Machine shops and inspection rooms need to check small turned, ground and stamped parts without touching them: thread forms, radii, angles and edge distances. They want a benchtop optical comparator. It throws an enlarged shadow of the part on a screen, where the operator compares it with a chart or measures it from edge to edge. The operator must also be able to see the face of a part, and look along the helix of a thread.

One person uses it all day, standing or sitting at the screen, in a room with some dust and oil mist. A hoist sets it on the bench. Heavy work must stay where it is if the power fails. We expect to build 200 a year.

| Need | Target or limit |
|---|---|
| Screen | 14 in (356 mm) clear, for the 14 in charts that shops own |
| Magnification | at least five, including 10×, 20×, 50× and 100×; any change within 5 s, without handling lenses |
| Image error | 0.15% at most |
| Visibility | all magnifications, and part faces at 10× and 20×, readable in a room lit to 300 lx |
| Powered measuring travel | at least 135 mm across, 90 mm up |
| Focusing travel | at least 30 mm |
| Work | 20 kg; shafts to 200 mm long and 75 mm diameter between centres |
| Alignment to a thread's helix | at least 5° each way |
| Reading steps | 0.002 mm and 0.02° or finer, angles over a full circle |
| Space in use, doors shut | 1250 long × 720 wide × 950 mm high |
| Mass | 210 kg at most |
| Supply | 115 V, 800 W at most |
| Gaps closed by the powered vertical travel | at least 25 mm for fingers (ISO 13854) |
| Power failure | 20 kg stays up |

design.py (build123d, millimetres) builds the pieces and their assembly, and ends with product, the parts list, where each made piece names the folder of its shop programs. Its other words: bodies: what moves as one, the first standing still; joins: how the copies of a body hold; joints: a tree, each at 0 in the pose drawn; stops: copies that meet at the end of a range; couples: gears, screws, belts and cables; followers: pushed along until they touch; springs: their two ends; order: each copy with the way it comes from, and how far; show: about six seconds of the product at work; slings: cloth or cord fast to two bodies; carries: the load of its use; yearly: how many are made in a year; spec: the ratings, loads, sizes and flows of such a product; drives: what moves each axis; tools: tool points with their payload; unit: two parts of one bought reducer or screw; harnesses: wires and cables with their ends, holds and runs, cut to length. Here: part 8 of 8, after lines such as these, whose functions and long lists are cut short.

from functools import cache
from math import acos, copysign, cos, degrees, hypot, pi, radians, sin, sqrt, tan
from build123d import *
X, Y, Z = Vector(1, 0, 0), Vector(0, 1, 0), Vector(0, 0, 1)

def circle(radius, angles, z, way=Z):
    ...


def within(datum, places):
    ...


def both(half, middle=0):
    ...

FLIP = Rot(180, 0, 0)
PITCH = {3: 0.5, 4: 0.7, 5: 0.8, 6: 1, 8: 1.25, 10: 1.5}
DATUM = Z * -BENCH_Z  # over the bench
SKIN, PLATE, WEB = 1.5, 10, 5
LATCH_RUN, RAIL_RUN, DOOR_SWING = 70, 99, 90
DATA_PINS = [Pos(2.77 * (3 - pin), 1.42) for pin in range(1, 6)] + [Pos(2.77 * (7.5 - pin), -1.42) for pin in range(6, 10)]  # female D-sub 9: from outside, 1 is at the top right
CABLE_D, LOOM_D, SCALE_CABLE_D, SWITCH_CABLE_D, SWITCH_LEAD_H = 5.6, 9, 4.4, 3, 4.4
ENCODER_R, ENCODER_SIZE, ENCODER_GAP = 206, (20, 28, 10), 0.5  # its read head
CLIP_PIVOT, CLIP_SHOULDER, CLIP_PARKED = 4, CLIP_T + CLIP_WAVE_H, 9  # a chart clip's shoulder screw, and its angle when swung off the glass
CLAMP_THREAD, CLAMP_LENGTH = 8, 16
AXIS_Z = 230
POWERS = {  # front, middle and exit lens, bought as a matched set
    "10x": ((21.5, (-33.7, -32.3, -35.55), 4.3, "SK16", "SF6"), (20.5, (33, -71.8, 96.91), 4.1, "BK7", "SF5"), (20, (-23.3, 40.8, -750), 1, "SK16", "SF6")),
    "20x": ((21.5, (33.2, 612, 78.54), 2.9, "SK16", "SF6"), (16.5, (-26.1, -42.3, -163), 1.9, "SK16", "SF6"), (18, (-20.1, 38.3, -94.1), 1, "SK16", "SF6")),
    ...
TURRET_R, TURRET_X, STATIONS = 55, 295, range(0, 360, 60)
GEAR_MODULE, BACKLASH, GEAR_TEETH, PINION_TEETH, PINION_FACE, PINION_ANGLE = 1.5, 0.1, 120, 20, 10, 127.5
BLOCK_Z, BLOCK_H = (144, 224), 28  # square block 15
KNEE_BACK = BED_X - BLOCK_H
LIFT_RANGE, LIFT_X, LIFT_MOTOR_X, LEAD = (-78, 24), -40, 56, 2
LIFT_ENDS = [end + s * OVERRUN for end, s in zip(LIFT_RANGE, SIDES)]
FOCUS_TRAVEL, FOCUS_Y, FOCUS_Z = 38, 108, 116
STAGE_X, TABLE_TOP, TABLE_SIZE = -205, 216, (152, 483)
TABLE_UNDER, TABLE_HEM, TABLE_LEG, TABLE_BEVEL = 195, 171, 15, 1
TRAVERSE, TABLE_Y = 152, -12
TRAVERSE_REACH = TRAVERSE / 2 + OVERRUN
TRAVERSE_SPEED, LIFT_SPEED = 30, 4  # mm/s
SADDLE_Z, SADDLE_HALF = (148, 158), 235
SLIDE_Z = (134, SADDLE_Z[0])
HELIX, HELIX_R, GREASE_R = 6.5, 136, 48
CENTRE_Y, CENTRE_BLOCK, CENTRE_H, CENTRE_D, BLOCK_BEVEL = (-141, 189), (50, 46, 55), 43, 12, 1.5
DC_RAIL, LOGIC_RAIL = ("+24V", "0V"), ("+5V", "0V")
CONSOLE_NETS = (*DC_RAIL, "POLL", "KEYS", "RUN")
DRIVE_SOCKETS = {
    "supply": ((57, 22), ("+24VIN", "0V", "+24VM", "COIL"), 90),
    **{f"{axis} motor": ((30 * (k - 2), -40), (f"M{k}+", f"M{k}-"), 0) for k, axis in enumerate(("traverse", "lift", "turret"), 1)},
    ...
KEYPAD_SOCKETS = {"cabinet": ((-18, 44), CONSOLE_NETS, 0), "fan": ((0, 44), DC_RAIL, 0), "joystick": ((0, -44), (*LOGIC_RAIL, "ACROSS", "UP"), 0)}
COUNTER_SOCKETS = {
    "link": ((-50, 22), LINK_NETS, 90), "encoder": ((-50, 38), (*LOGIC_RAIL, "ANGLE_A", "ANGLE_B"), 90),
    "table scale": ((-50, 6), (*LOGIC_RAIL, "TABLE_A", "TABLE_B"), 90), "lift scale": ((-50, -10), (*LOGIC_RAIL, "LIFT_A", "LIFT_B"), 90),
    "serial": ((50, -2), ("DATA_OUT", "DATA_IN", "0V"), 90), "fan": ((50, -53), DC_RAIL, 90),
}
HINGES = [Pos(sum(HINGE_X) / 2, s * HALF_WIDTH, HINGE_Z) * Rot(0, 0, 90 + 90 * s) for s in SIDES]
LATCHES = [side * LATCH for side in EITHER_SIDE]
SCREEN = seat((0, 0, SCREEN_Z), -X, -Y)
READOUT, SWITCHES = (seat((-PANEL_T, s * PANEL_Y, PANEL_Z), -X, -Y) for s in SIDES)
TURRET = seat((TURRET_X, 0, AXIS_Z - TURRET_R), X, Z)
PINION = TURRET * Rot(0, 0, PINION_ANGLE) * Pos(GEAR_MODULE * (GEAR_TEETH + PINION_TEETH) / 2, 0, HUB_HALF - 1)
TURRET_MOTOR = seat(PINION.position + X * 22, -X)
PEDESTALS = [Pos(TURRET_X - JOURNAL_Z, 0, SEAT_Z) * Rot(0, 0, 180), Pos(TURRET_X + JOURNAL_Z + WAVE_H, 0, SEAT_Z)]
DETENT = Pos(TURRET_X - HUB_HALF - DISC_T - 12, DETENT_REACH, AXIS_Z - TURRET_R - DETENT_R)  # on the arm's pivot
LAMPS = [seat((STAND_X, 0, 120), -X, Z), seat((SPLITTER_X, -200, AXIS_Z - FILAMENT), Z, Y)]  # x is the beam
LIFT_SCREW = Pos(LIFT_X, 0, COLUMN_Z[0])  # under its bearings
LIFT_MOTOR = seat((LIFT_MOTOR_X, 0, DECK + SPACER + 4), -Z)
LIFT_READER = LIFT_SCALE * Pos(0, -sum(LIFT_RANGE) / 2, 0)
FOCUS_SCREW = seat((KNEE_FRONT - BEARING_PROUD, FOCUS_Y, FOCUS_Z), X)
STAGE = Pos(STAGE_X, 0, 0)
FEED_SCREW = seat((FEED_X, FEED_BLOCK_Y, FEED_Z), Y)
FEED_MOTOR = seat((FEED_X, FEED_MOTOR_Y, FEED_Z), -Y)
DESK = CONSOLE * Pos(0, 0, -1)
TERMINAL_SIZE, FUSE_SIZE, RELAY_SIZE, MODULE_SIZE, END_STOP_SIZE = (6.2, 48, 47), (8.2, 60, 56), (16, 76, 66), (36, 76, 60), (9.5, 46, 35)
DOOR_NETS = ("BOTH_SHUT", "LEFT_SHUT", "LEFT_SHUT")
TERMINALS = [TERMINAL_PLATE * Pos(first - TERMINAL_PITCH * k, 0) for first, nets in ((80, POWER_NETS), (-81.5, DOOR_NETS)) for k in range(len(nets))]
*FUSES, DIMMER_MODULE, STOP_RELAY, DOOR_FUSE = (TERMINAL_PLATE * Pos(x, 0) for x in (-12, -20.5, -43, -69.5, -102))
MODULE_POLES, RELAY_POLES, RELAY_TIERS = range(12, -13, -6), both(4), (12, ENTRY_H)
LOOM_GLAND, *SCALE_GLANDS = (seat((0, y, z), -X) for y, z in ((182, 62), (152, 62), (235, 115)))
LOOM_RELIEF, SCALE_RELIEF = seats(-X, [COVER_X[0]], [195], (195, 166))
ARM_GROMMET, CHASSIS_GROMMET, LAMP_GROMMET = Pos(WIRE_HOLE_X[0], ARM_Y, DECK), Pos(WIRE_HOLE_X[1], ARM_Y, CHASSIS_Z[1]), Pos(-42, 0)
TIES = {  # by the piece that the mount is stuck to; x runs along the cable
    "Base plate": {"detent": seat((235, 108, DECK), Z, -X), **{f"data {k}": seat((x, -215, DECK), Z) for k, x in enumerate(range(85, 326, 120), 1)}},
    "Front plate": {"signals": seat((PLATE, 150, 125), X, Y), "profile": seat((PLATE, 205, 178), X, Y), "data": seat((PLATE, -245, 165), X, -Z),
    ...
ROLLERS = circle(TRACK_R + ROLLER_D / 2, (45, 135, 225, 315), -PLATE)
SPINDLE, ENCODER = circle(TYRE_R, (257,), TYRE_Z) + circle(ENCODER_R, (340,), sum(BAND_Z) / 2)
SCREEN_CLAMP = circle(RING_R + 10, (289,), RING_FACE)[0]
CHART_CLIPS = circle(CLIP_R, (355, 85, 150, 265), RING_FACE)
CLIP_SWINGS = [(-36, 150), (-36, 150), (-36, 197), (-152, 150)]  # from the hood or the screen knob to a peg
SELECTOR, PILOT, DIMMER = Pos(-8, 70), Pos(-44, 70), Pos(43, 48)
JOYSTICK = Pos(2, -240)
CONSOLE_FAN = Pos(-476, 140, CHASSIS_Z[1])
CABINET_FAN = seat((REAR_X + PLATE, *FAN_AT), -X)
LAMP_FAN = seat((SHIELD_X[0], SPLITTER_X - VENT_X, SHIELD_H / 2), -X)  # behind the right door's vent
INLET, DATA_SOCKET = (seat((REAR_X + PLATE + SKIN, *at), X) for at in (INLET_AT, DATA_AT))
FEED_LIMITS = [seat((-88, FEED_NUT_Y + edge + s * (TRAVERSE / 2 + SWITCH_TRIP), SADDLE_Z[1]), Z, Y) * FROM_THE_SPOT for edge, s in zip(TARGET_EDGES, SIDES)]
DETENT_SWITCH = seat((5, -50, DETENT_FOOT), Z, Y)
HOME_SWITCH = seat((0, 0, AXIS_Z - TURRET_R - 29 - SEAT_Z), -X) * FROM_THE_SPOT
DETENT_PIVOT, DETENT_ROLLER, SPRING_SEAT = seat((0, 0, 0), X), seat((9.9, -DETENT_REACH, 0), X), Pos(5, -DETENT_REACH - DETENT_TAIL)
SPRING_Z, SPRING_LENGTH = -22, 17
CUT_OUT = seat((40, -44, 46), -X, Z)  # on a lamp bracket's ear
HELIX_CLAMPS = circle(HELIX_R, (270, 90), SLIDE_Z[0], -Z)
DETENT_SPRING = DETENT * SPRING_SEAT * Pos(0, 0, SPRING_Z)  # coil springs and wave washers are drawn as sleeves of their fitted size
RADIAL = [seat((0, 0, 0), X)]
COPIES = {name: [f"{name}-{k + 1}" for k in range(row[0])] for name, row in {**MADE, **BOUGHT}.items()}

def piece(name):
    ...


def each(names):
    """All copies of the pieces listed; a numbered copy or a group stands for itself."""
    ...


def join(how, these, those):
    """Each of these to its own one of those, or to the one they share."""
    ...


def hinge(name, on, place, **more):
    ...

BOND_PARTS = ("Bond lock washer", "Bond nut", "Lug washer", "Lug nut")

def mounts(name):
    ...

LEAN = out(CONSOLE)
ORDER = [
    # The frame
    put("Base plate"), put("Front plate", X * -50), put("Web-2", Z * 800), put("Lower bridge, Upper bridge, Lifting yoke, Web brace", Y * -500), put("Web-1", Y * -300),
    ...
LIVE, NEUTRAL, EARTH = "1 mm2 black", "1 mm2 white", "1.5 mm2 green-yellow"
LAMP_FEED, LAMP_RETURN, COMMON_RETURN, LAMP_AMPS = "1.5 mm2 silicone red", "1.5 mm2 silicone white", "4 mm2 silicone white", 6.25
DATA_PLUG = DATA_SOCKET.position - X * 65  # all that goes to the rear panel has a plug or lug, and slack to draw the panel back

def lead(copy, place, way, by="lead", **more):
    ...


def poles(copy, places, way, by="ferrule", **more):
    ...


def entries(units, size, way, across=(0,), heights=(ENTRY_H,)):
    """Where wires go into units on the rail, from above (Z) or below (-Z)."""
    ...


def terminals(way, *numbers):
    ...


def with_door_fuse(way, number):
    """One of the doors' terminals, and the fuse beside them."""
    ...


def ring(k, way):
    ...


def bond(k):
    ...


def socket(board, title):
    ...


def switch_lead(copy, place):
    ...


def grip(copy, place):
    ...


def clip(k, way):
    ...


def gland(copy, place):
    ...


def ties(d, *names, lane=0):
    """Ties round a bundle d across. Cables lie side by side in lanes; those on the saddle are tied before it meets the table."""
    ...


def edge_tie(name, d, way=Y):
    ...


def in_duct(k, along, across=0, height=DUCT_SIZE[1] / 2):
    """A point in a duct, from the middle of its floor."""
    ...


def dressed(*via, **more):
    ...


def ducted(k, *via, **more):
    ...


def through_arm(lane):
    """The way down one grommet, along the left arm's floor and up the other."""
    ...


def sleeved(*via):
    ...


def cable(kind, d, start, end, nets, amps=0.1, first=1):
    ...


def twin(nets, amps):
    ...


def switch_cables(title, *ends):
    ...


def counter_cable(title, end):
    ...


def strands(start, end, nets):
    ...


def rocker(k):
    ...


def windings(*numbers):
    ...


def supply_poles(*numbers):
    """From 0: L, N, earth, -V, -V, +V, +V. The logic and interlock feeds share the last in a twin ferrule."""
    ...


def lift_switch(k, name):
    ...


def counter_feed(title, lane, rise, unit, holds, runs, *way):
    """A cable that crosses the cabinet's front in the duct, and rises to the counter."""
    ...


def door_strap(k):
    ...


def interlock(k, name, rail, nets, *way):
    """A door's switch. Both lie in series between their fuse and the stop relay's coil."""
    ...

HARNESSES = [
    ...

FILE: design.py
    {"name": "Mains loom", "after": "Rear screw-1",
     "ends": {"inlet": poles("Mains inlet-1", [INLET * Pos(x, 6, -42) for x in both(7)], -X, "spade 6.3"), "rail": terminals(Z, 3, 4, 5, 6, 7), "power": rocker(0),
              "pilot": poles("Pilot lamp-1", [SWITCHES * PILOT * Pos(x, 0, -24) for x in both(2.5)], X, "spade 2.8"), "panel": bond(4)},
     "holds": {**ties(5.7, "rear"), "drop": {"at": in_duct(1, 70, -5, 8), "along": -X}, "fork": {"at": [100, 190, 322], "along": Y - X}},
     "runs": [sleeved("inlet", 190, [465, 225, 270], [490, 180, 305], "rear"), ducted(1, "rear", 99, in_duct(1, 120, -5, 8), "drop", cover="sleeve"), dressed("drop", 85, in_duct(1, 40, -5), in_duct(1, 40, 18), "rail"),
              ducted(1, "drop", 266, in_duct(1, -135, -5, 8), "fork", cover="sleeve"), ["fork", 90, "power"], ["fork", 115, "pilot"], ["fork", 150, [40, 255, 275], "panel"]],
     "wires": [["L", "inlet.1", "power.1", LIVE, 6.3], ["L1", "power.2", "rail.1", LIVE, 6.3], ["N", "inlet.2", "rail.2", NEUTRAL, 6.3], ["PE", "rail.3", "panel.1", EARTH],
               ["L1", "rail.4", "pilot.1", LIVE, 0.01], ["N", "rail.5", "pilot.2", NEUTRAL, 0.01]]},
    {"name": "Panel loom", "after": "Panel nut-1",
     "ends": {"lamps": terminals(Z, 8, 11), "fuses": poles("Fuse terminal-1", entries(FUSES, FUSE_SIZE, Z), Z),
              "dimmer": poles("Dimmer module-1", entries([DIMMER_MODULE], MODULE_SIZE, Z, MODULE_POLES[:2]), Z), "profile": rocker(1), "surface": rocker(2)},
     "holds": {"gather": {"at": in_duct(1, -70, 5, 10), "along": -X}, "fork": {"at": [100, 172, 295], "along": Y - 2 * X - Z}},
     "runs": [ducted(1, "lamps", 133, in_duct(1, 20, 5), "gather"), dressed("fuses", 88, in_duct(1, -20, 5), "gather"), dressed("dimmer", 60, in_duct(1, -40, 5), "gather"),
              dressed("gather", 118, in_duct(1, -135, 5, 10), "fork"), ["fork", 100, "profile"], ["fork", 120, "surface"]],
     "wires": [[net, start, end, LAMP_FEED, LAMP_AMPS] for net, start, end in (
         ("FUSED1", "fuses.1", "profile.1"), ("SWITCHED", "profile.2", "dimmer.2"), ("PROFILE", "dimmer.1", "lamps.2"), ("FUSED2", "fuses.2", "surface.1"), ("SURFACE", "surface.2", "lamps.1"))]},
    {"name": "Dimmer lead", "after": "Panel nut-1",
     "ends": {"dimmer": poles("Dimmer module-1", entries([DIMMER_MODULE], MODULE_SIZE, Z, MODULE_POLES[2:]), Z),
              "knob": poles("Potentiometer-1", [SWITCHES * DIMMER * Pos(x, 0, -22) for x in (-5, 0, 5)], X, "solder")},
     "holds": ties(2.2, "control"),
     "runs": [{"via": ["dimmer", 85, "control", 150, "knob"], "cover": "twisted"}],
     "wires": strands("dimmer", "knob", ("DIM_LOW", "DIM_SET", "DIM_HIGH"))},
    {"name": "Transformer primary", "after": "Panel nut-1",
     "ends": {"rail": terminals(-Z, 3, 4, 2), "unit": windings(1, 2, 0)},
     "runs": [dressed("rail", 254, in_duct(2, 60, -3, 16), in_duct(2, 135, -3, 16), [450, 190, 190], [450, 245, 190], "unit", cover="sleeve")],
     "wires": [["L1", "rail.1", "unit.1", LIVE, 2.9], ["N", "rail.2", "unit.2", NEUTRAL, 2.9], ["PE", "rail.3", "unit.3", EARTH]]},
    {"name": "Transformer secondary", "after": "Panel nut-1",
     "ends": {"rail": poles("Fuse terminal-1", entries(FUSES, FUSE_SIZE, -Z) + entries([TERMINALS[13]], TERMINAL_SIZE, -Z), -Z), "unit": windings(4, 5, 3)},
     "runs": [dressed("rail", 338, in_duct(2, -20, -15, 16), in_duct(2, -15, 1, 16), in_duct(2, 0, 6, 16), in_duct(2, 130, 6, 16), [418, 166, 155], [415, 180, 165], [410, 182, 188], [410, 245, 188], "unit")],
     "wires": [*[["AC24", f"rail.{k}", f"unit.{k}", LAMP_FEED, LAMP_AMPS] for k in (1, 2)], ["AC0", "rail.3", "unit.3", COMMON_RETURN, 2 * LAMP_AMPS]]},
    {"name": "Supply input", "after": "Panel nut-1",
     "ends": {"rail": terminals(-Z, 6, 7, 5), "unit": supply_poles(0, 1, 2)},
     "runs": [dressed("rail", 228, in_duct(2, 40, -15, 8), in_duct(2, 40, 40, 8), [325, 253, 120], "unit", cover="sleeve")],
     "wires": [["L1", "rail.1", "unit.1", LIVE, 1.9], ["N", "rail.2", "unit.2", NEUTRAL, 1.9], ["PE", "rail.3", "unit.3", EARTH]]},
    {"name": "Supply output", "after": "Panel nut-1",
     "ends": {"unit": supply_poles(6, 5, 3), "feed": socket("Drive", "supply"), "doors": with_door_fuse(-Z, 14),
              "relay": poles("Stop relay-1", entries([STOP_RELAY], RELAY_SIZE, -Z, RELAY_POLES, RELAY_TIERS), -Z)},
     "holds": {"fork": {"at": [200, 225, 118], "along": Z - Y}, "rise": {"at": in_duct(2, -80, 3, 17), "along": Z}},
     "runs": [["feed", 40, "fork"], ["unit", 85, [230, 250, 112], "fork"], dressed("fork", 95, [200, 210, 130], in_duct(2, -80, 30, 17), "rise"),
              dressed("rise", 43, in_duct(2, -80, -15, 17), "relay"), dressed("rise", 56, in_duct(2, -80, -20, 17), "doors")],
     "wires": [["+24VIN", "unit.1", "feed.1", "1 mm2 blue", 0.7], ["+24VIN", "unit.2", "relay.1", "1 mm2 blue", 4], ["0V", "unit.3", "feed.2", "1 mm2 grey", 4.5],
               ["+24VM", "relay.2", "feed.3", "1 mm2 blue", 4],
               *[[net, start, end, "0.5 mm2 violet", 0.03] for net, start, end in (("+24VIN", "unit.1", "doors.2"), ("BOTH_SHUT", "doors.1", "relay.3"), ("COIL", "relay.4", "feed.4"))]]},
    {"name": "Lamp loom", "after": "Earth screw-4",
     "ends": {"rail": terminals(-Z, 8, 9, 10, 11, 12), "earth": ring(4, Y),
              **{f"holder {k}": poles(f"Lamp holder-{k}", [place * Pos(-7.2, y, 9) for y in both(2)], -place.x_axis.direction, "lead") for k, place in enumerate(LAMPS, 1)},
              **{f"cut-out {k}": poles(f"Thermal cut-out-{k}", [place * CUT_OUT * Pos(0, y, 18) for y in both(5)], -place.x_axis.direction, "spade 4.8",
                                       after=step, fitted_in_place=True) for k, place, step in zip((1, 2), LAMPS, ("Stand foot screw-1", "Lamp bracket screw-3"))}},
     "holds": {**ties(8.2, "lamps 1"), **ties(6.3, "lamps 2", "profile", "lamp 1", "lamp 2"), **edge_tie("lamp", 6.1, -Y), **ties(6.1, "relay 1", "relay 2", "shelf"),
               "fork 1": {"at": [-480, 15, 68], "along": -Y}, "fork 2": {"at": (LAMPS[1] * LAMP_GROMMET).position, "along": Z}},
     "runs": [ducted(2, "rail", 236, in_duct(2, 20, -25, 10), in_duct(2, 20, -3, 7), in_duct(2, -132, -3, 7), "lamps 1"), ["lamps 1", 64, "lamps 2", 95, "profile"],
              sleeved("profile", 780, [38, 245, 160], *through_arm(-1), "lamp 1"),
              ["lamp 1", 125, [-512, 172, 56], [-512, 120, 52], "lamp 2", 57, "earth"], ["lamp 2", 87, "fork 1", 55, [-467, 0, 92], "holder 1"], ["fork 1", 120, [-495, -48, 88], "cut-out 1"],
              ["lamps 1", 50, "web edge", 100, "relay 1", 73, "relay 2", 150, [118, -127, 155], "shelf", 110, [115, -220, 170], "fork 2", 41, "holder 2"],
              ["fork 2", 125, [145, -232, 228], "cut-out 2"]],
     "wires": [["SURFACE", "rail.1", "cut-out 2.1", LAMP_FEED, LAMP_AMPS], ["AC0", "rail.2", "holder 2.2", LAMP_RETURN, LAMP_AMPS], ["PE", "rail.3", "earth.1", EARTH],
               ["PROFILE", "rail.4", "cut-out 1.1", LAMP_FEED, LAMP_AMPS], ["AC0", "rail.5", "holder 1.2", LAMP_RETURN, LAMP_AMPS],
               *[[f"LAMP{k}", f"cut-out {k}.2", f"holder {k}.1", LAMP_FEED, LAMP_AMPS] for k in (1, 2)]]},
    {"name": "Stage loom", "after": "Panel nut-1",
     "ends": {"motor": lead("Traverse motor-1", STAGE * FEED_MOTOR * Pos(12, 8, -88), Y), "feed": socket("Drive", "traverse motor"), "inputs": socket("Drive", "traverse switches"),
              **{name: switch_lead(f"Traverse limit switch-{k + 1}", STAGE * FEED_LIMITS[k]) for k, name in enumerate(("near", "far"))}},
     "holds": {"cover": grip("Loom strain relief-1", STAGE * LOOM_RELIEF * Pos(0, 0, -2.5)), "gland": gland("Loom gland-1", LOOM_GLAND),
               **ties(SWITCH_CABLE_D, "saddle 1", "saddle 2"), **ties(2 * SWITCH_CABLE_D, "saddle 3", "saddle 4")},
     "runs": [["motor", 53, "cover"], ["near", 45, "saddle 1", 81, "saddle 2", 96, "saddle 3", 62, "saddle 4", 92, [-298, 178, 176], "cover"], ["far", 44, "saddle 3"],
              {"via": ["cover", 555, [-390, 192, 120], [-335, 186, 40], [-180, 184, 40], "gland"], "cover": "braid"},
              ["gland", 150, [45, 178, 95], [76, 172, 120], "feed"], ["gland", 110, [50, 185, 100], "inputs"]],
     "cables": [twin(DRIVE_SOCKETS["traverse motor"][1], 2), *switch_cables("traverse switches", "near", "far")]},
    {"name": "Lift motor", "after": "Panel nut-1",
     "ends": {"motor": lead("Lift motor-1", LIFT_MOTOR * Pos(0, -17.5, -80), Y), "feed": socket("Drive", "lift motor")},
     "holds": edge_tie("lift", CABLE_D),
     "runs": [["motor", 135, "web edge", 102, "feed"]],
     "cables": [twin(DRIVE_SOCKETS["lift motor"][1], 2)]},
    lift_switch(0, "lower"), lift_switch(1, "upper"),
    {"name": "Turret motor", "after": "Cable clip screw-2",
     "ends": {"motor": lead("Turret motor-1", TURRET_MOTOR * Pos(17.5, 0, -80), Y), "feed": socket("Drive", "turret motor")},
     "holds": {"deck": clip(1, 1), **edge_tie("turret", CABLE_D), "web 1": clip(2, -1), "web 2": clip(3, -1)},
     "runs": [["motor", 125, "deck", 112, "web edge", 102, "web 1", 96, "web 2", 140, [185, 160, 120], "feed"]],
     "cables": [twin(DRIVE_SOCKETS["turret motor"][1], 2)]},
    {"name": "Turret switches", "after": "Panel nut-1",
     "ends": {"arm": switch_lead("Turret switch-1", DETENT * DETENT_SWITCH), "flag": switch_lead("Turret switch-2", PEDESTALS[0] * HOME_SWITCH),
              "inputs": socket("Drive", "turret switches")},
     "holds": {**ties(SWITCH_CABLE_D, "detent", "home"), **edge_tie("switches", 2 * SWITCH_CABLE_D)},
     "runs": [["arm", 112, [263, 90, 73], "detent", 70, "web edge", 80, "inputs"], ["flag", 80, [222, -41, 138], "home", 140, "web edge"]],
     "cables": switch_cables("turret switches", "arm", "flag")},
    {"name": "Selector", "after": "Panel nut-1",
     "ends": {"switch": poles("Selector-1", within(SWITCHES * SELECTOR, [Pos(0, 0, -22), *circle(9, STATIONS, -22)]), X, "solder"), "inputs": socket("Drive", "selector")},
     "holds": ties(3.1, "selector 1", "selector 2", "selector 3"),
     "runs": [["switch", 145, [45, 245, 380], [20, 285, 375], "selector 1", 81, "selector 2", 81, "selector 3", 140, [55, 255, 135], "inputs"]],
     "wires": strands("inputs", "switch", DRIVE_SOCKETS["selector"][1])},
    counter_feed("link", 1, 148, socket("Drive", "link"), {}, [], "unit", 430, [80, 195, 130], [35, 165, 132]),
    counter_feed("table scale", 0, 135, lead("Table reader-1", STAGE * Pos(-6, 29, 166), Y),
                 {"cover": grip("Scale strain relief-1", STAGE * SCALE_RELIEF * Pos(0, 0, -2.5)), "gland": gland("Scale gland-1", SCALE_GLANDS[0]),
                  **ties(SCALE_CABLE_D, "trough 1", "trough 2", "gap")},
                 [["unit", 51, "trough 1", 75, "trough 2", 62, "gap", 84, "cover", 470, [-372, 178, 105], [-325, 160, 42], [-180, 156, 42], "gland"]],
                 "gland", 434, [50, 152, 62], [45, 180, 100], [38, 160, 128]),
    counter_feed("lift scale", -1, 125, lead("Lift reader-1", LIFT_READER * Pos(9, -25, -30), Y), {"gland": gland("Scale gland-2", SCALE_GLANDS[1])},
                 [["unit", 165, [-62, 190, 125], "gland"]], "gland", 421, [42, 205, 132]),
    {"name": "Encoder", "after": "Bezel screw-1",
     "ends": {"unit": lead("Encoder-1", SCREEN * ENCODER * Pos(0, -ENCODER_SIZE[1] / 2), -(SCREEN * ENCODER).y_axis.direction), "encoder": socket("Counter", "encoder")},
     "holds": ties(SCALE_CABLE_D, *TIES["Hood former-1"]),
     "runs": [["unit", 125, "former", 130, "encoder"]],
     "cables": [counter_cable("encoder", "unit")]},
    {"name": "Console cable", "after": "Earth screw-4",
     "ends": {"drive": socket("Drive", "console"), "keypad": socket("Keypad", "cabinet")},
     "holds": ties(4.7, "console 1", "console 2", "console 3"),
     "runs": [["drive", 838, [112, 253, 105], [88, 256, 118], *through_arm(1), [-510, 230, 72], "console 1"],
              ["console 1", 95, "console 2", 95, "console 3", 142, "keypad"]],
     "cables": [cable("0.14 screened cable", 4.7, "drive", "keypad", CONSOLE_NETS, 0.2)]},
    {"name": "Joystick", "after": "Joystick screw-1",
     "ends": {"stick": lead("Joystick base-1", DESK * JOYSTICK * Pos(0, 0, -32), -LEAN), "inputs": socket("Keypad", "joystick")},
     "runs": [["stick", 70, "inputs"]],
     "wires": strands("inputs", "stick", KEYPAD_SOCKETS["joystick"][1])},
    {"name": "Console fan", "after": "Earth screw-4",
     "ends": {"motor": lead("Console fan-1", CONSOLE_FAN * Pos(-8, -30, 5), -Y), "feed": socket("Keypad", "fan")},
     "holds": ties(1.7, "fan 1", "fan 2"),
     "runs": [["motor", 40, "fan 1", 111, "fan 2", 145, "feed"]],
     "wires": strands("feed", "motor", DC_RAIL)},
    {"name": "Cabinet fan", "after": "Rear screw-1",
     "ends": {"motor": lead("Cabinet fan-1", CABINET_FAN * Pos(60, 45, 16), Y, "spade 2.8", row=Z, pitch=8), "feed": terminals(-Z, 0, 1)},
     "holds": {"rear 1": clip(4, 1), "rear 2": clip(5, 1), "web": clip(6, -1)},
     "runs": [sleeved("motor", 170, [515, -85, 140], [512, -80, 85], "rear 1", 146, "rear 2", 150, [525, 140, 125], "web"), dressed("web", 165, in_duct(2, 135, 3, 7), in_duct(2, 80, 3, 7), "feed", cover="sleeve")],
     "wires": [["L1", "feed.1", "motor.1", LIVE, 0.2], ["N", "feed.2", "motor.2", NEUTRAL, 0.2]]},
    {"name": "Lamp fan", "after": "Panel nut-1",
     "ends": {"motor": lead("Lamp fan-1", LAMPS[1] * LAMP_FAN * Pos(40, 25, 5), -X), "feed": socket("Counter", "fan")},
     "holds": ties(1.7, "lamp fan"),
     "runs": [["motor", 70, "lamp fan", 95, "feed"]],
     "wires": strands("feed", "motor", DC_RAIL)},
    {"name": "Data tail", "after": "Jack screw-1",
     "ends": {"plug": {"by": "JST SM 3", "at": DATA_PLUG, "out": X, "mates": "Data cable.plug"},
              "port": poles("Data socket-1", [DATA_SOCKET * DATA_PINS[pin - 1] * Pos(0, 0, -SKIN - 9) for pin in (2, 3, 5)], -X, "solder")},
     "runs": [["plug", 46, "port"]],
     "wires": strands("plug", "port", COUNTER_SOCKETS["serial"][1])},
    {"name": "Data cable", "after": "Rear screw-1",
     "ends": {"counter": socket("Counter", "serial"), "plug": {"by": "JST SM 3", "at": DATA_PLUG, "out": -X, "mates": "Data tail.plug"}},
     "holds": ties(4, "data", *[f"data {k}" for k in range(1, 4)]),
     "runs": [["counter", 150, [45, -262, 240], "data", 150, "data 1", 120, "data 2", 120, "data 3", 270, [375, -235, 60], [400, -262, 120], [430, -215, 125], "plug"]],
     "cables": [cable("0.14 screened cable", 4, "counter", "plug", COUNTER_SOCKETS["serial"][1], 0.01)]},
    interlock(0, "Right", terminals(Z, 14, 15), DOOR_NETS[:2], 120, "interlock 1", 140, "interlock 2", 120, "interlock 3", 140, [525, 140, 305]),
    interlock(1, "Left", with_door_fuse(Z, 16), (DOOR_NETS[2], "DOOR_FEED"), 75, "interlock 4", 145),
    door_strap(1), door_strap(2),
]


def on_bench(entry):
    """Takes the points in an entry from the machine's datum to the bench; directions stay."""
    if isinstance(entry, dict):
        return {key: value if key in ("axis", "along", "out", "row") else on_bench(value) for key, value in entry.items()}
    if not isinstance(entry, (list, Vector)):
        return entry
    is_point = [isinstance(value, (int, float)) for value in entry] == [True] * 3
    return Vector(*entry) + DATUM if is_point else [on_bench(value) for value in entry]


DOOR_PARTS = ("Door", "Door leaf", "Door stiffener", "Door magnet", "Latch body", "Latch nut", "Bond screw", *BOND_PARTS)

product = {
    "name": "Benchtop optical comparator",
    "yearly": 200,
    "pieces": {each(name)[0].rsplit("-", 1)[0]: piece(name) for name in COPIES},

    "bodies": {name: each(names) for name, names in {
        "frame": "Base plate",
        "lift": "Knee, Lift block, Knee screw, Lift nut, Lift nut screw, Lift reader, Reader arm, Reader arm screw, Lift reader screw, Knee rail, Focus rail screw, Focus stop, "
                "Focus preload screw, Knee wiper, Knee wiper screw, Grease nipple-1, Screw bearing outer-3, Screw bearing outer-4, Bearing keeper-2, " + ", ".join(each("Keeper screw")[4:]),
        "lift screw": "Lift screw, Lift bearing inner, Lift lock nut, Screw pulley, Hub screw-1",
        "lift motor": "Lift motor shaft, Motor pulley, Hub screw-2",
        "focus knob": "Focus screw, Screw bearing inner-3, Screw bearing inner-4, Lock nut-2, Hand knob-2, Knob screw-2, Knob cap-2",
        "focus": "Focus slide, Slide rail, Slide screw, Focus nut, Focus nut screw, Grease nipple-2, Helix pivot, Helix scale, Helix scale screw",
        "helix": "Saddle, Feed stop, Saddle rail, Saddle screw, Table reader, Table reader screw, Stop screw, Traverse limit switch, Traverse limit screw, Bearing block, Motor block, Block screw, "
                 "Screw bearing outer-1, Screw bearing outer-2, Traverse motor, Traverse motor screw, Drive cover, Drive cover screw, Loom strain relief, Scale strain relief, Hole plug-2, "
                 + ", ".join(["Index mark-3, Helix mark screw, Bearing keeper-1", mounts("Saddle"), *each("Keeper screw")[:4]]),
        "near helix clamp": "Helix clamp-1",
        "far helix clamp": "Helix clamp-2",
        "traverse": "Table, Table rail, Table rail screw, Preload screw, Table stop, Table scale, Table scale screw, Traverse nut, Traverse nut screw, Nut bracket, Nut bracket screw, "
                    "Table wiper, Table wiper screw, Grease nipple-3, Centre block, Centre, Slot bolt, Thumb screw",
        "traverse screw": "Traverse screw, Screw bearing inner-1, Screw bearing inner-2, Lock nut-1, Hand knob-1, Knob screw-1, Knob cap-1, Coupling, Coupling screw, Traverse motor shaft",
        "turret": "Turret spindle, Index plate, Turret gear, Disc screw, Disc dowel, Home flag, Turret bearing inner, Lens barrel, Barrel lock ring, Lens retainer, Stop sleeve, "
                  "Exit cell, Cell lock ring, " + ", ".join(f"Lens group {p}, Middle lens {p}, Exit lens {p}" for p in POWERS),
        "turret motor": "Turret motor shaft, Drive dog, Dog pin, Pinion, Circlip, Hub screw-3",  # the pinion has 5 degrees of play each way on the dog
        "detent": "Detent arm, Detent bush, Detent stud",
        "detent roller": "Detent roller",
        "screen": "Screen ring, Screen glass, Glazing tape, Clip pad, Glass clip, Clip washer, Clip pivot, Index mark-1, Clip screw, Chart peg, Encoder ring",
        **{f"chart clip {k}": f"Chart clip-{k}, Clip button-{k}" for k in range(1, 5)},
        **{f"roller {k}": f"Screen roller-{k}" for k in range(1, 5)},
        "screen knob": "Screen spindle, Screen knob, Tyre-1, Small knob screw-1",
        "screen clamp": "Screen clamp",
        **{f"{side} door": ", ".join([*[f"{name}-{k}" for name in DOOR_PARTS], *each("Stiffener nut")[3 * k - 3:3 * k], *each("Interlock screw")[2 * k + 2:2 * k + 4],
                                      f"Strap washer-{2 * k}", f"Strap screw-{2 * k}"]) for k, side in enumerate(("right", "left"), 1)},
        **{f"{side} latch": f"Latch plug-{k}, Latch cam-{k}, Cam screw-{k}" for k, side in enumerate(("right", "left"), 1)},
        "joystick": "Joystick lever",
        "selector": "Selector shaft, Pointer knob, Small knob screw-2",
        "dimmer": "Potentiometer shaft, Dimmer knob, Knob screw-3, Knob cap-3",
        "cabinet fan": "Cabinet fan rotor",
        "console fan": "Console fan rotor",
        "lamp fan": "Lamp fan rotor",
    }.items()},
    "joins": [
        # MIG fillets on the frame, TIG on hood, console and lamp house, spot welds on the doors and the liner
        *join("weld", "Front plate, Rear plate, Web, Web brace", "Base plate"), *join("weld", "Web, Side rail, Latch rail", "Front plate"), *join("weld", "Side rail, Latch rail", "Rear plate"),
        *join("weld", "Lower bridge, Upper bridge, Lifting yoke, Web brace, Lamp shelf", "Web-1"), *join("weld", "Lower bridge, Upper bridge, Lifting yoke, Web brace", "Web-2"),
        *join("weld", "Hood back, Hood former", "Hood"), *join("weld", "Hood foot", "Hood former"),
        *join("weld", "Console tie", "Console wall"), *join("weld", "Lamp house front, Lamp house liner", "Lamp house"),
        *join("weld", "Fixed leaf", "Skirt"), *join("weld", "Door leaf", "Door"), *join("weld", "Door stiffener", "Door"),
        *join("press", "Lift stop, Column dowel", "Column"), *join("press", "Pedestal dowel", "Turret bed"),
        *join("press", "Focus stop", "Knee"), *join("press", "Helix pivot", "Focus slide"), *join("press", "Table stop", "Table"),
        *join("press", "Disc dowel", "Turret spindle"), *join("press", "Home flag", "Index plate"),
        *join("press", "Turret bearing inner", "Turret spindle"),  # seats k5, drawn at their nominal size
        *join("press", "Feed stop", "Saddle"), *join("press", "Dog pin", "Drive dog"), *join("snap", "Circlip", "Drive dog"),
        *join("press", "Detent bush, Spindle bush", "Detent arm, Bezel"), *join("press", "Console stud", "Console panel"), *join("press", "Panel stud", "Readout panel, Switch panel"),
        *join("press", "Standoff", "Readout panel, Console panel, Tray"), *join("snap", "Rocker switch", "Switch panel"), *join("snap", "Loom strain relief, Scale strain relief", "Drive cover"),
        *join("press", "Lamp", "Lamp holder"),  # its pins stand in spring contacts, and it pulls out
        *join("press", "Tyre", "Screen spindle"),  # stretched into its groove
        *join("press", "Stiffener nut", "Door stiffener"), *join("press", "Hatch nut", "Hood back"), *join("press", "Rear hatch nut", "Rear panel"), *join("snap", "Hole plug", "Column cover, Drive cover"),
        *join("press", "Transformer nut, Supply nut", "Tray"), *join("press", "Terminal plate nut", "Terminal plate"), *join("press", "Chassis nut, Stand nut", "Console chassis"),
        *[[nut, f"Arm-{k % 2 + 1}", "crimp"] for k, nut in enumerate(each("Arm rivet nut, Chassis rivet nut, Foot rivet nut"))],
        *join("press", "Earth stud", "Switch panel"), *join("press", "Arm plug", "Arm"), *join("snap", "Arm grommet, Chassis grommet, Shelf grommet", "Arm-2, Lamp shelf"),
        *join("solder", "Axis display, Angle display, Readout key, Send key", "Counter board"), *join("solder", "Stop key, Start key, Console key", "Keypad board"),
        *join("clamp", "Edge clip", "Web-2"), *join("clamp", "End stop, Earth terminal, Terminal, Fuse terminal, Interlock fuse, Stop relay, Dimmer module", "Terminal rail"),
        *join("clamp", "Mains bridge, Lamp bridge, Interlock bridge", "Terminal-1, Terminal-2, Terminal-8, Terminal-13"),
        # Optical cement, silicone, and the backing of self-adhesive parts
        *join("glue", "Beamsplitter", "Splitter frame"), *join("glue", "Fold mirror", "Fold bracket"), *join("glue", ", ".join(f"Exit lens {power}" for power in POWERS), "Exit cell"),
        *join("glue", "Green filter", "Filter mount"), *join("glue", "Mirror pad", "Small mirror cell, Large mirror cell"), *join("glue", "Mirror pad", "Small mirror, Large mirror"),
        *join("glue", "Knob cap", "Hand knob, Dimmer knob"), *join("glue", "Encoder ring", "Screen ring"), *[pair for name in TIES for pair in join("glue", mounts(name), name)],
        *join("glue", "Glazing tape", "Screen ring"), *join("glue", "Clip pad", "Glass clip"), *join("glue", "Light seal", "Latch rail"), *join("glue", "Tube collar", "Web-1"),
        *join("glue", "Quarter-wave window", "Window ring"), *join("glue", "Saddle seal", "Front plate, Rear plate"), *join("glue", "Yoke seal", "Lifting yoke"),
    ],
    # Centre blocks, centres, barrels, exit cells, turret bed, hood, lamp carriers and mirrors are set and then clamped; they stand here as fixed
    # The clamp screws are given the half turn that frees them, though they can be screwed right out
    "joints": on_bench([
        {"name": "lift", "type": "slide", "on": "frame", "moves": "lift", "at": [KNEE_BACK, 0, sum(BLOCK_Z) / 2], "axis": Z, "range": LIFT_ENDS},
        {"name": "focus", "type": "slide", "on": "lift", "moves": "focus", "at": [STAGE_X, 0, SLIDE_Z[0]], "axis": X, "range": both(FOCUS_TRAVEL / 2)},
        hinge("helix", "focus", STAGE * Pos(0, 0, SADDLE_Z[0]), range=both(HELIX), after={"near helix clamp": 180, "far helix clamp": 180}, holds_by=each("Helix clamp-1, Focus slide")),
        {"name": "traverse", "type": "slide", "on": "helix", "moves": "traverse", "at": [STAGE_X, 0, TABLE_UNDER], "axis": Y, "range": both(TRAVERSE_REACH, -TABLE_Y)},
        *[hinge(f"{side} helix clamp", "helix", STAGE * place, type="screw", pitch=1, range=[0, 180]) for side, place in zip(("near", "far"), HELIX_CLAMPS)],
        hinge("lift screw", "frame", LIFT_SCREW), hinge("lift motor", "frame", LIFT_MOTOR * FLIP),
        hinge("focus knob", "lift", FOCUS_SCREW, range=both(180 * FOCUS_TRAVEL)), hinge("traverse screw", "helix", STAGE * FEED_SCREW),
        hinge("turret", "frame", TURRET), hinge("turret motor", "frame", PINION),
        hinge("detent", "frame", DETENT * DETENT_PIVOT, range=[-1, 4]), hinge("detent roller", "detent", DETENT * DETENT_ROLLER),
        hinge("screen", "frame", SCREEN, after={"screen clamp": 180}, holds_by=each("Screen clamp, Screen ring")),
        *[hinge(f"roller {k}", "frame", SCREEN * place) for k, place in enumerate(ROLLERS, 1)],
        hinge("screen knob", "frame", SCREEN * SPINDLE),
        *[hinge(f"chart clip {k}", "screen", SCREEN * place, range=CLIP_SWINGS[k - 1], holds_by=[f"Clip washer-{k}", f"Chart clip-{k}"]) for k, place in enumerate(CHART_CLIPS, 1)],
        hinge("screen clamp", "frame", SCREEN * SCREEN_CLAMP, type="screw", pitch=PITCH[CLAMP_THREAD], range=[0, 180]),
        *[hinge(f"{side} door", "frame", HINGES[k] * RADIAL[0], range=[0, DOOR_SWING], after={f"{side} latch": 90}, holds_by=[f"Latch cam-{k + 1}", f"Latch rail-{k + 1}"])
          for k, side in enumerate(("right", "left"))],
        *[hinge(f"{side} latch", f"{side} door", LATCHES[k], range=[0, 90], holds_by=[f"Latch plug-{k + 1}", f"Latch body-{k + 1}"]) for k, side in enumerate(("right", "left"))],
        hinge("joystick", "frame", DESK * JOYSTICK, type="ball", range=both(20), holds_by=each("Joystick lever, Joystick base")),  # a gimbal: it does not twist
        hinge("selector", "frame", SWITCHES * SELECTOR, range=[-300, 0], holds_by=each("Selector shaft, Selector")),
        hinge("dimmer", "frame", SWITCHES * DIMMER, range=both(135), holds_by=each("Potentiometer shaft, Potentiometer")),
        hinge("cabinet fan", "frame", CABINET_FAN), hinge("console fan", "frame", CONSOLE_FAN), hinge("lamp fan", "frame", LAMPS[1] * LAMP_FAN),
    ]),
    "stops": [  # the limit switches end lift and traverse short of these
        *[{"joint": "lift", "at": at, "between": ["Knee-1", f"Lift stop-{k}"]} for k, at in enumerate(LIFT_ENDS, 1)],
        *[{"joint": "traverse", "at": at, "between": pair} for at, *pair in zip(both(TRAVERSE_REACH, -TABLE_Y), each("Nut bracket, Traverse nut"), each("Feed stop"))],
        *[{"joint": "focus", "at": at, "between": each("Focus slide, Focus stop")} for at in both(FOCUS_TRAVEL / 2)],
        *[{"joint": "helix", "at": at, "between": each("Helix clamp-1, Focus slide")} for at in both(HELIX)],
        *[{"joint": f"{side} door", "at": 0, "between": [f"Door-{k}", f"Latch rail-{k}"]} for k, side in enumerate(("right", "left"), 1)],
    ],
    "couples": [
        {"follows": "lift screw", "drive": "lift", "ratio": -360 / LEAD, "between": each("Lift screw, Lift nut"), "unit": True},
        {"follows": "lift motor", "drive": "lift screw", "between": each("Motor pulley, Screw pulley"), "belt": "Lift belt-1"},
        {"follows": "traverse screw", "drive": "traverse", "ratio": -360 / LEAD, "between": each("Traverse screw, Traverse nut"), "unit": True},
        {"follows": "focus", "drive": "focus knob", "ratio": -1 / 360, "between": each("Focus nut, Focus screw")},
        {"follows": "turret motor", "drive": "turret", "ratio": -GEAR_TEETH / PINION_TEETH, "between": each("Pinion, Turret gear")},
        {"follows": "screen knob", "drive": "screen", "between": each("Tyre-1, Screen ring"), "friction": True},
        *[{"follows": f"roller {k}", "drive": "screen", "between": each(f"Screen roller-{k}, Screen ring"), "friction": True} for k in range(1, 5)],
    ],
    "followers": [{"joint": "detent", "between": each("Detent roller, Index plate"), "toward": -1}],
    "slings": [[f"Check strap-{k}", "frame", f"{side} door"] for k, side in enumerate(("right", "left"), 1)],
    "springs": on_bench([{"copy": "Detent spring-1", "from": ["frame", DETENT_SPRING.position], "to": ["detent", DETENT_SPRING.position + Z * SPRING_LENGTH]}]),
    "drives": [  # the traverse screw at 30% efficiency, the lift screw at 20%; the bridges hold each motor to 1.9 A, one and a half times its rated current
        {"joint": "traverse", "by": each("Traverse motor, Traverse motor shaft"), "rated": 200, "peak": 300, "speed": TRAVERSE_SPEED, "brake": False},
        {"joint": "lift", "by": each("Lift motor, Lift motor shaft"), "rated": 1000, "peak": 1500, "speed": LIFT_SPEED, "brake": False},
        {"joint": "turret", "by": each("Turret motor, Turret motor shaft"), "rated": 16, "peak": 24, "speed": 45, "brake": False},
        {"joint": "cabinet fan", "by": each("Cabinet fan, Cabinet fan rotor"), "rated": 0.01, "peak": 0.02, "speed": 15000, "brake": False},
        {"joint": "console fan", "by": each("Console fan, Console fan rotor"), "rated": 0.002, "peak": 0.004, "speed": 24000, "brake": False},
        {"joint": "lamp fan", "by": each("Lamp fan, Lamp fan rotor"), "rated": 0.003, "peak": 0.006, "speed": 18000, "brake": False},
    ],
    "tools": on_bench([{"on": "Table-1", "at": [STAGE_X, TABLE_Y, TABLE_TOP], "payload_kg": 25}]),
    "carries": [{"on": ["Table-1"], "newtons": 250}],
    # Supplies
    #   115 V AC, 6.3 A: fused inlet, power rocker and terminals, 1 mm2; feeds the transformer, DC supply, cabinet fan and pilot lamp
    #   24 V AC, 12.5 A: transformer; for each lamp a fuse T8A, a rocker and a thermal cut-out, 1.5 mm2 silicone, and a common return of 4 mm2; the profile lamp through the dimmer module
    # Loads and signals
    #   Traverse, lift and turret motors, 2 A each: bridges 1 to 3 of the drive board, 2x0.75
    #   Four limit switches, detent and home switches, selector: inputs of the drive board, 3x0.08 and AWG26
    #   Joystick, keys, stop and start: keypad board, then one screened cable through the left arm; the stop key drops the stop relay
    #   Door interlocks: behind a fuse F250mA, in series with the stop relay's coil, 2x0.25, so that an open door stops all three motors
    #   Restart: the drive board senses the bridges' supply, and after a drop it waits for stop and start to be pressed
    #   Two scales and the screen's encoder: 5 V quadrature inputs of the counter board, 4x0.14 screened; a like cable links it to the drive board
    #   Send key: RS-232 from the counter board to pins 2, 3 and 5 of the socket in the rear panel, 3x0.14 screened, by a plug behind the panel
    #   Earth: inlet to a screw of its own in the frame; from a second screw to terminal rail, transformer, DC supply, switch panel and console; straps to both doors and the rear panel
    # Air: the cabinet fan blows in through its filter; it leaves by the left vent, and past the surface lamp by the right one
    #   The console's fan draws from under its floor, and blows past the profile lamp and out of the lamp house's slots
    "harnesses": on_bench(HARNESSES),
    "order": sum(ORDER, []),
    "show": [
        {"light": True, "seconds": 0.3},
        {"move": {"lift": AXIS_Z - TABLE_TOP - CENTRE_H, "joystick.tilt": 15}, "seconds": 1},
        {"move": {"traverse": 88, "joystick.tilt": 0, "joystick.lean": 15}, "seconds": 1.2},
        {"move": {"focus knob": 3600, "joystick.lean": 0, "screen clamp": 180, "near helix clamp": 180, "far helix clamp": 180}, "seconds": 0.8},
        {"move": {"screen": 30, "helix": 4, **{f"chart clip {k}": 90 - CLIP_PARKED for k in range(1, 5)}}, "seconds": 0.7},
        {"move": {"selector": -60, "turret": -60, "near helix clamp": 0, "far helix clamp": 0}, "seconds": 0.8},
        {"move": {"traverse": -64, "lift": -70, "joystick.lean": -15}, "seconds": 1.5},
    ],
    "spec": {
        "size": [1130, 610, 852], "grams": 186000,
        "volts": 115, "watts": 720,
        "work": [{"drive": "focus knob", "by": "hand", "out": "focus", "travel": FOCUS_TRAVEL, "newtons": 50},
                 {"drive": "traverse screw", "by": "motor", "out": "traverse", "travel": TRAVERSE, "newtons": 100, "rated": 220},
                 {"drive": "lift motor", "by": "motor", "out": "lift", "travel": LIFT_RANGE[1] - LIFT_RANGE[0], "newtons": 250, "rated": 1150}],
        "mates": [["Column-1", "rail bed 15"], ["Knee-1", "square block 15 table"], ["Column-1", "housing seat 6000"], ["Pedestal-1", "housing seat 6001"], ["Turret spindle-1", "shaft seat 6001"]],
    },
}
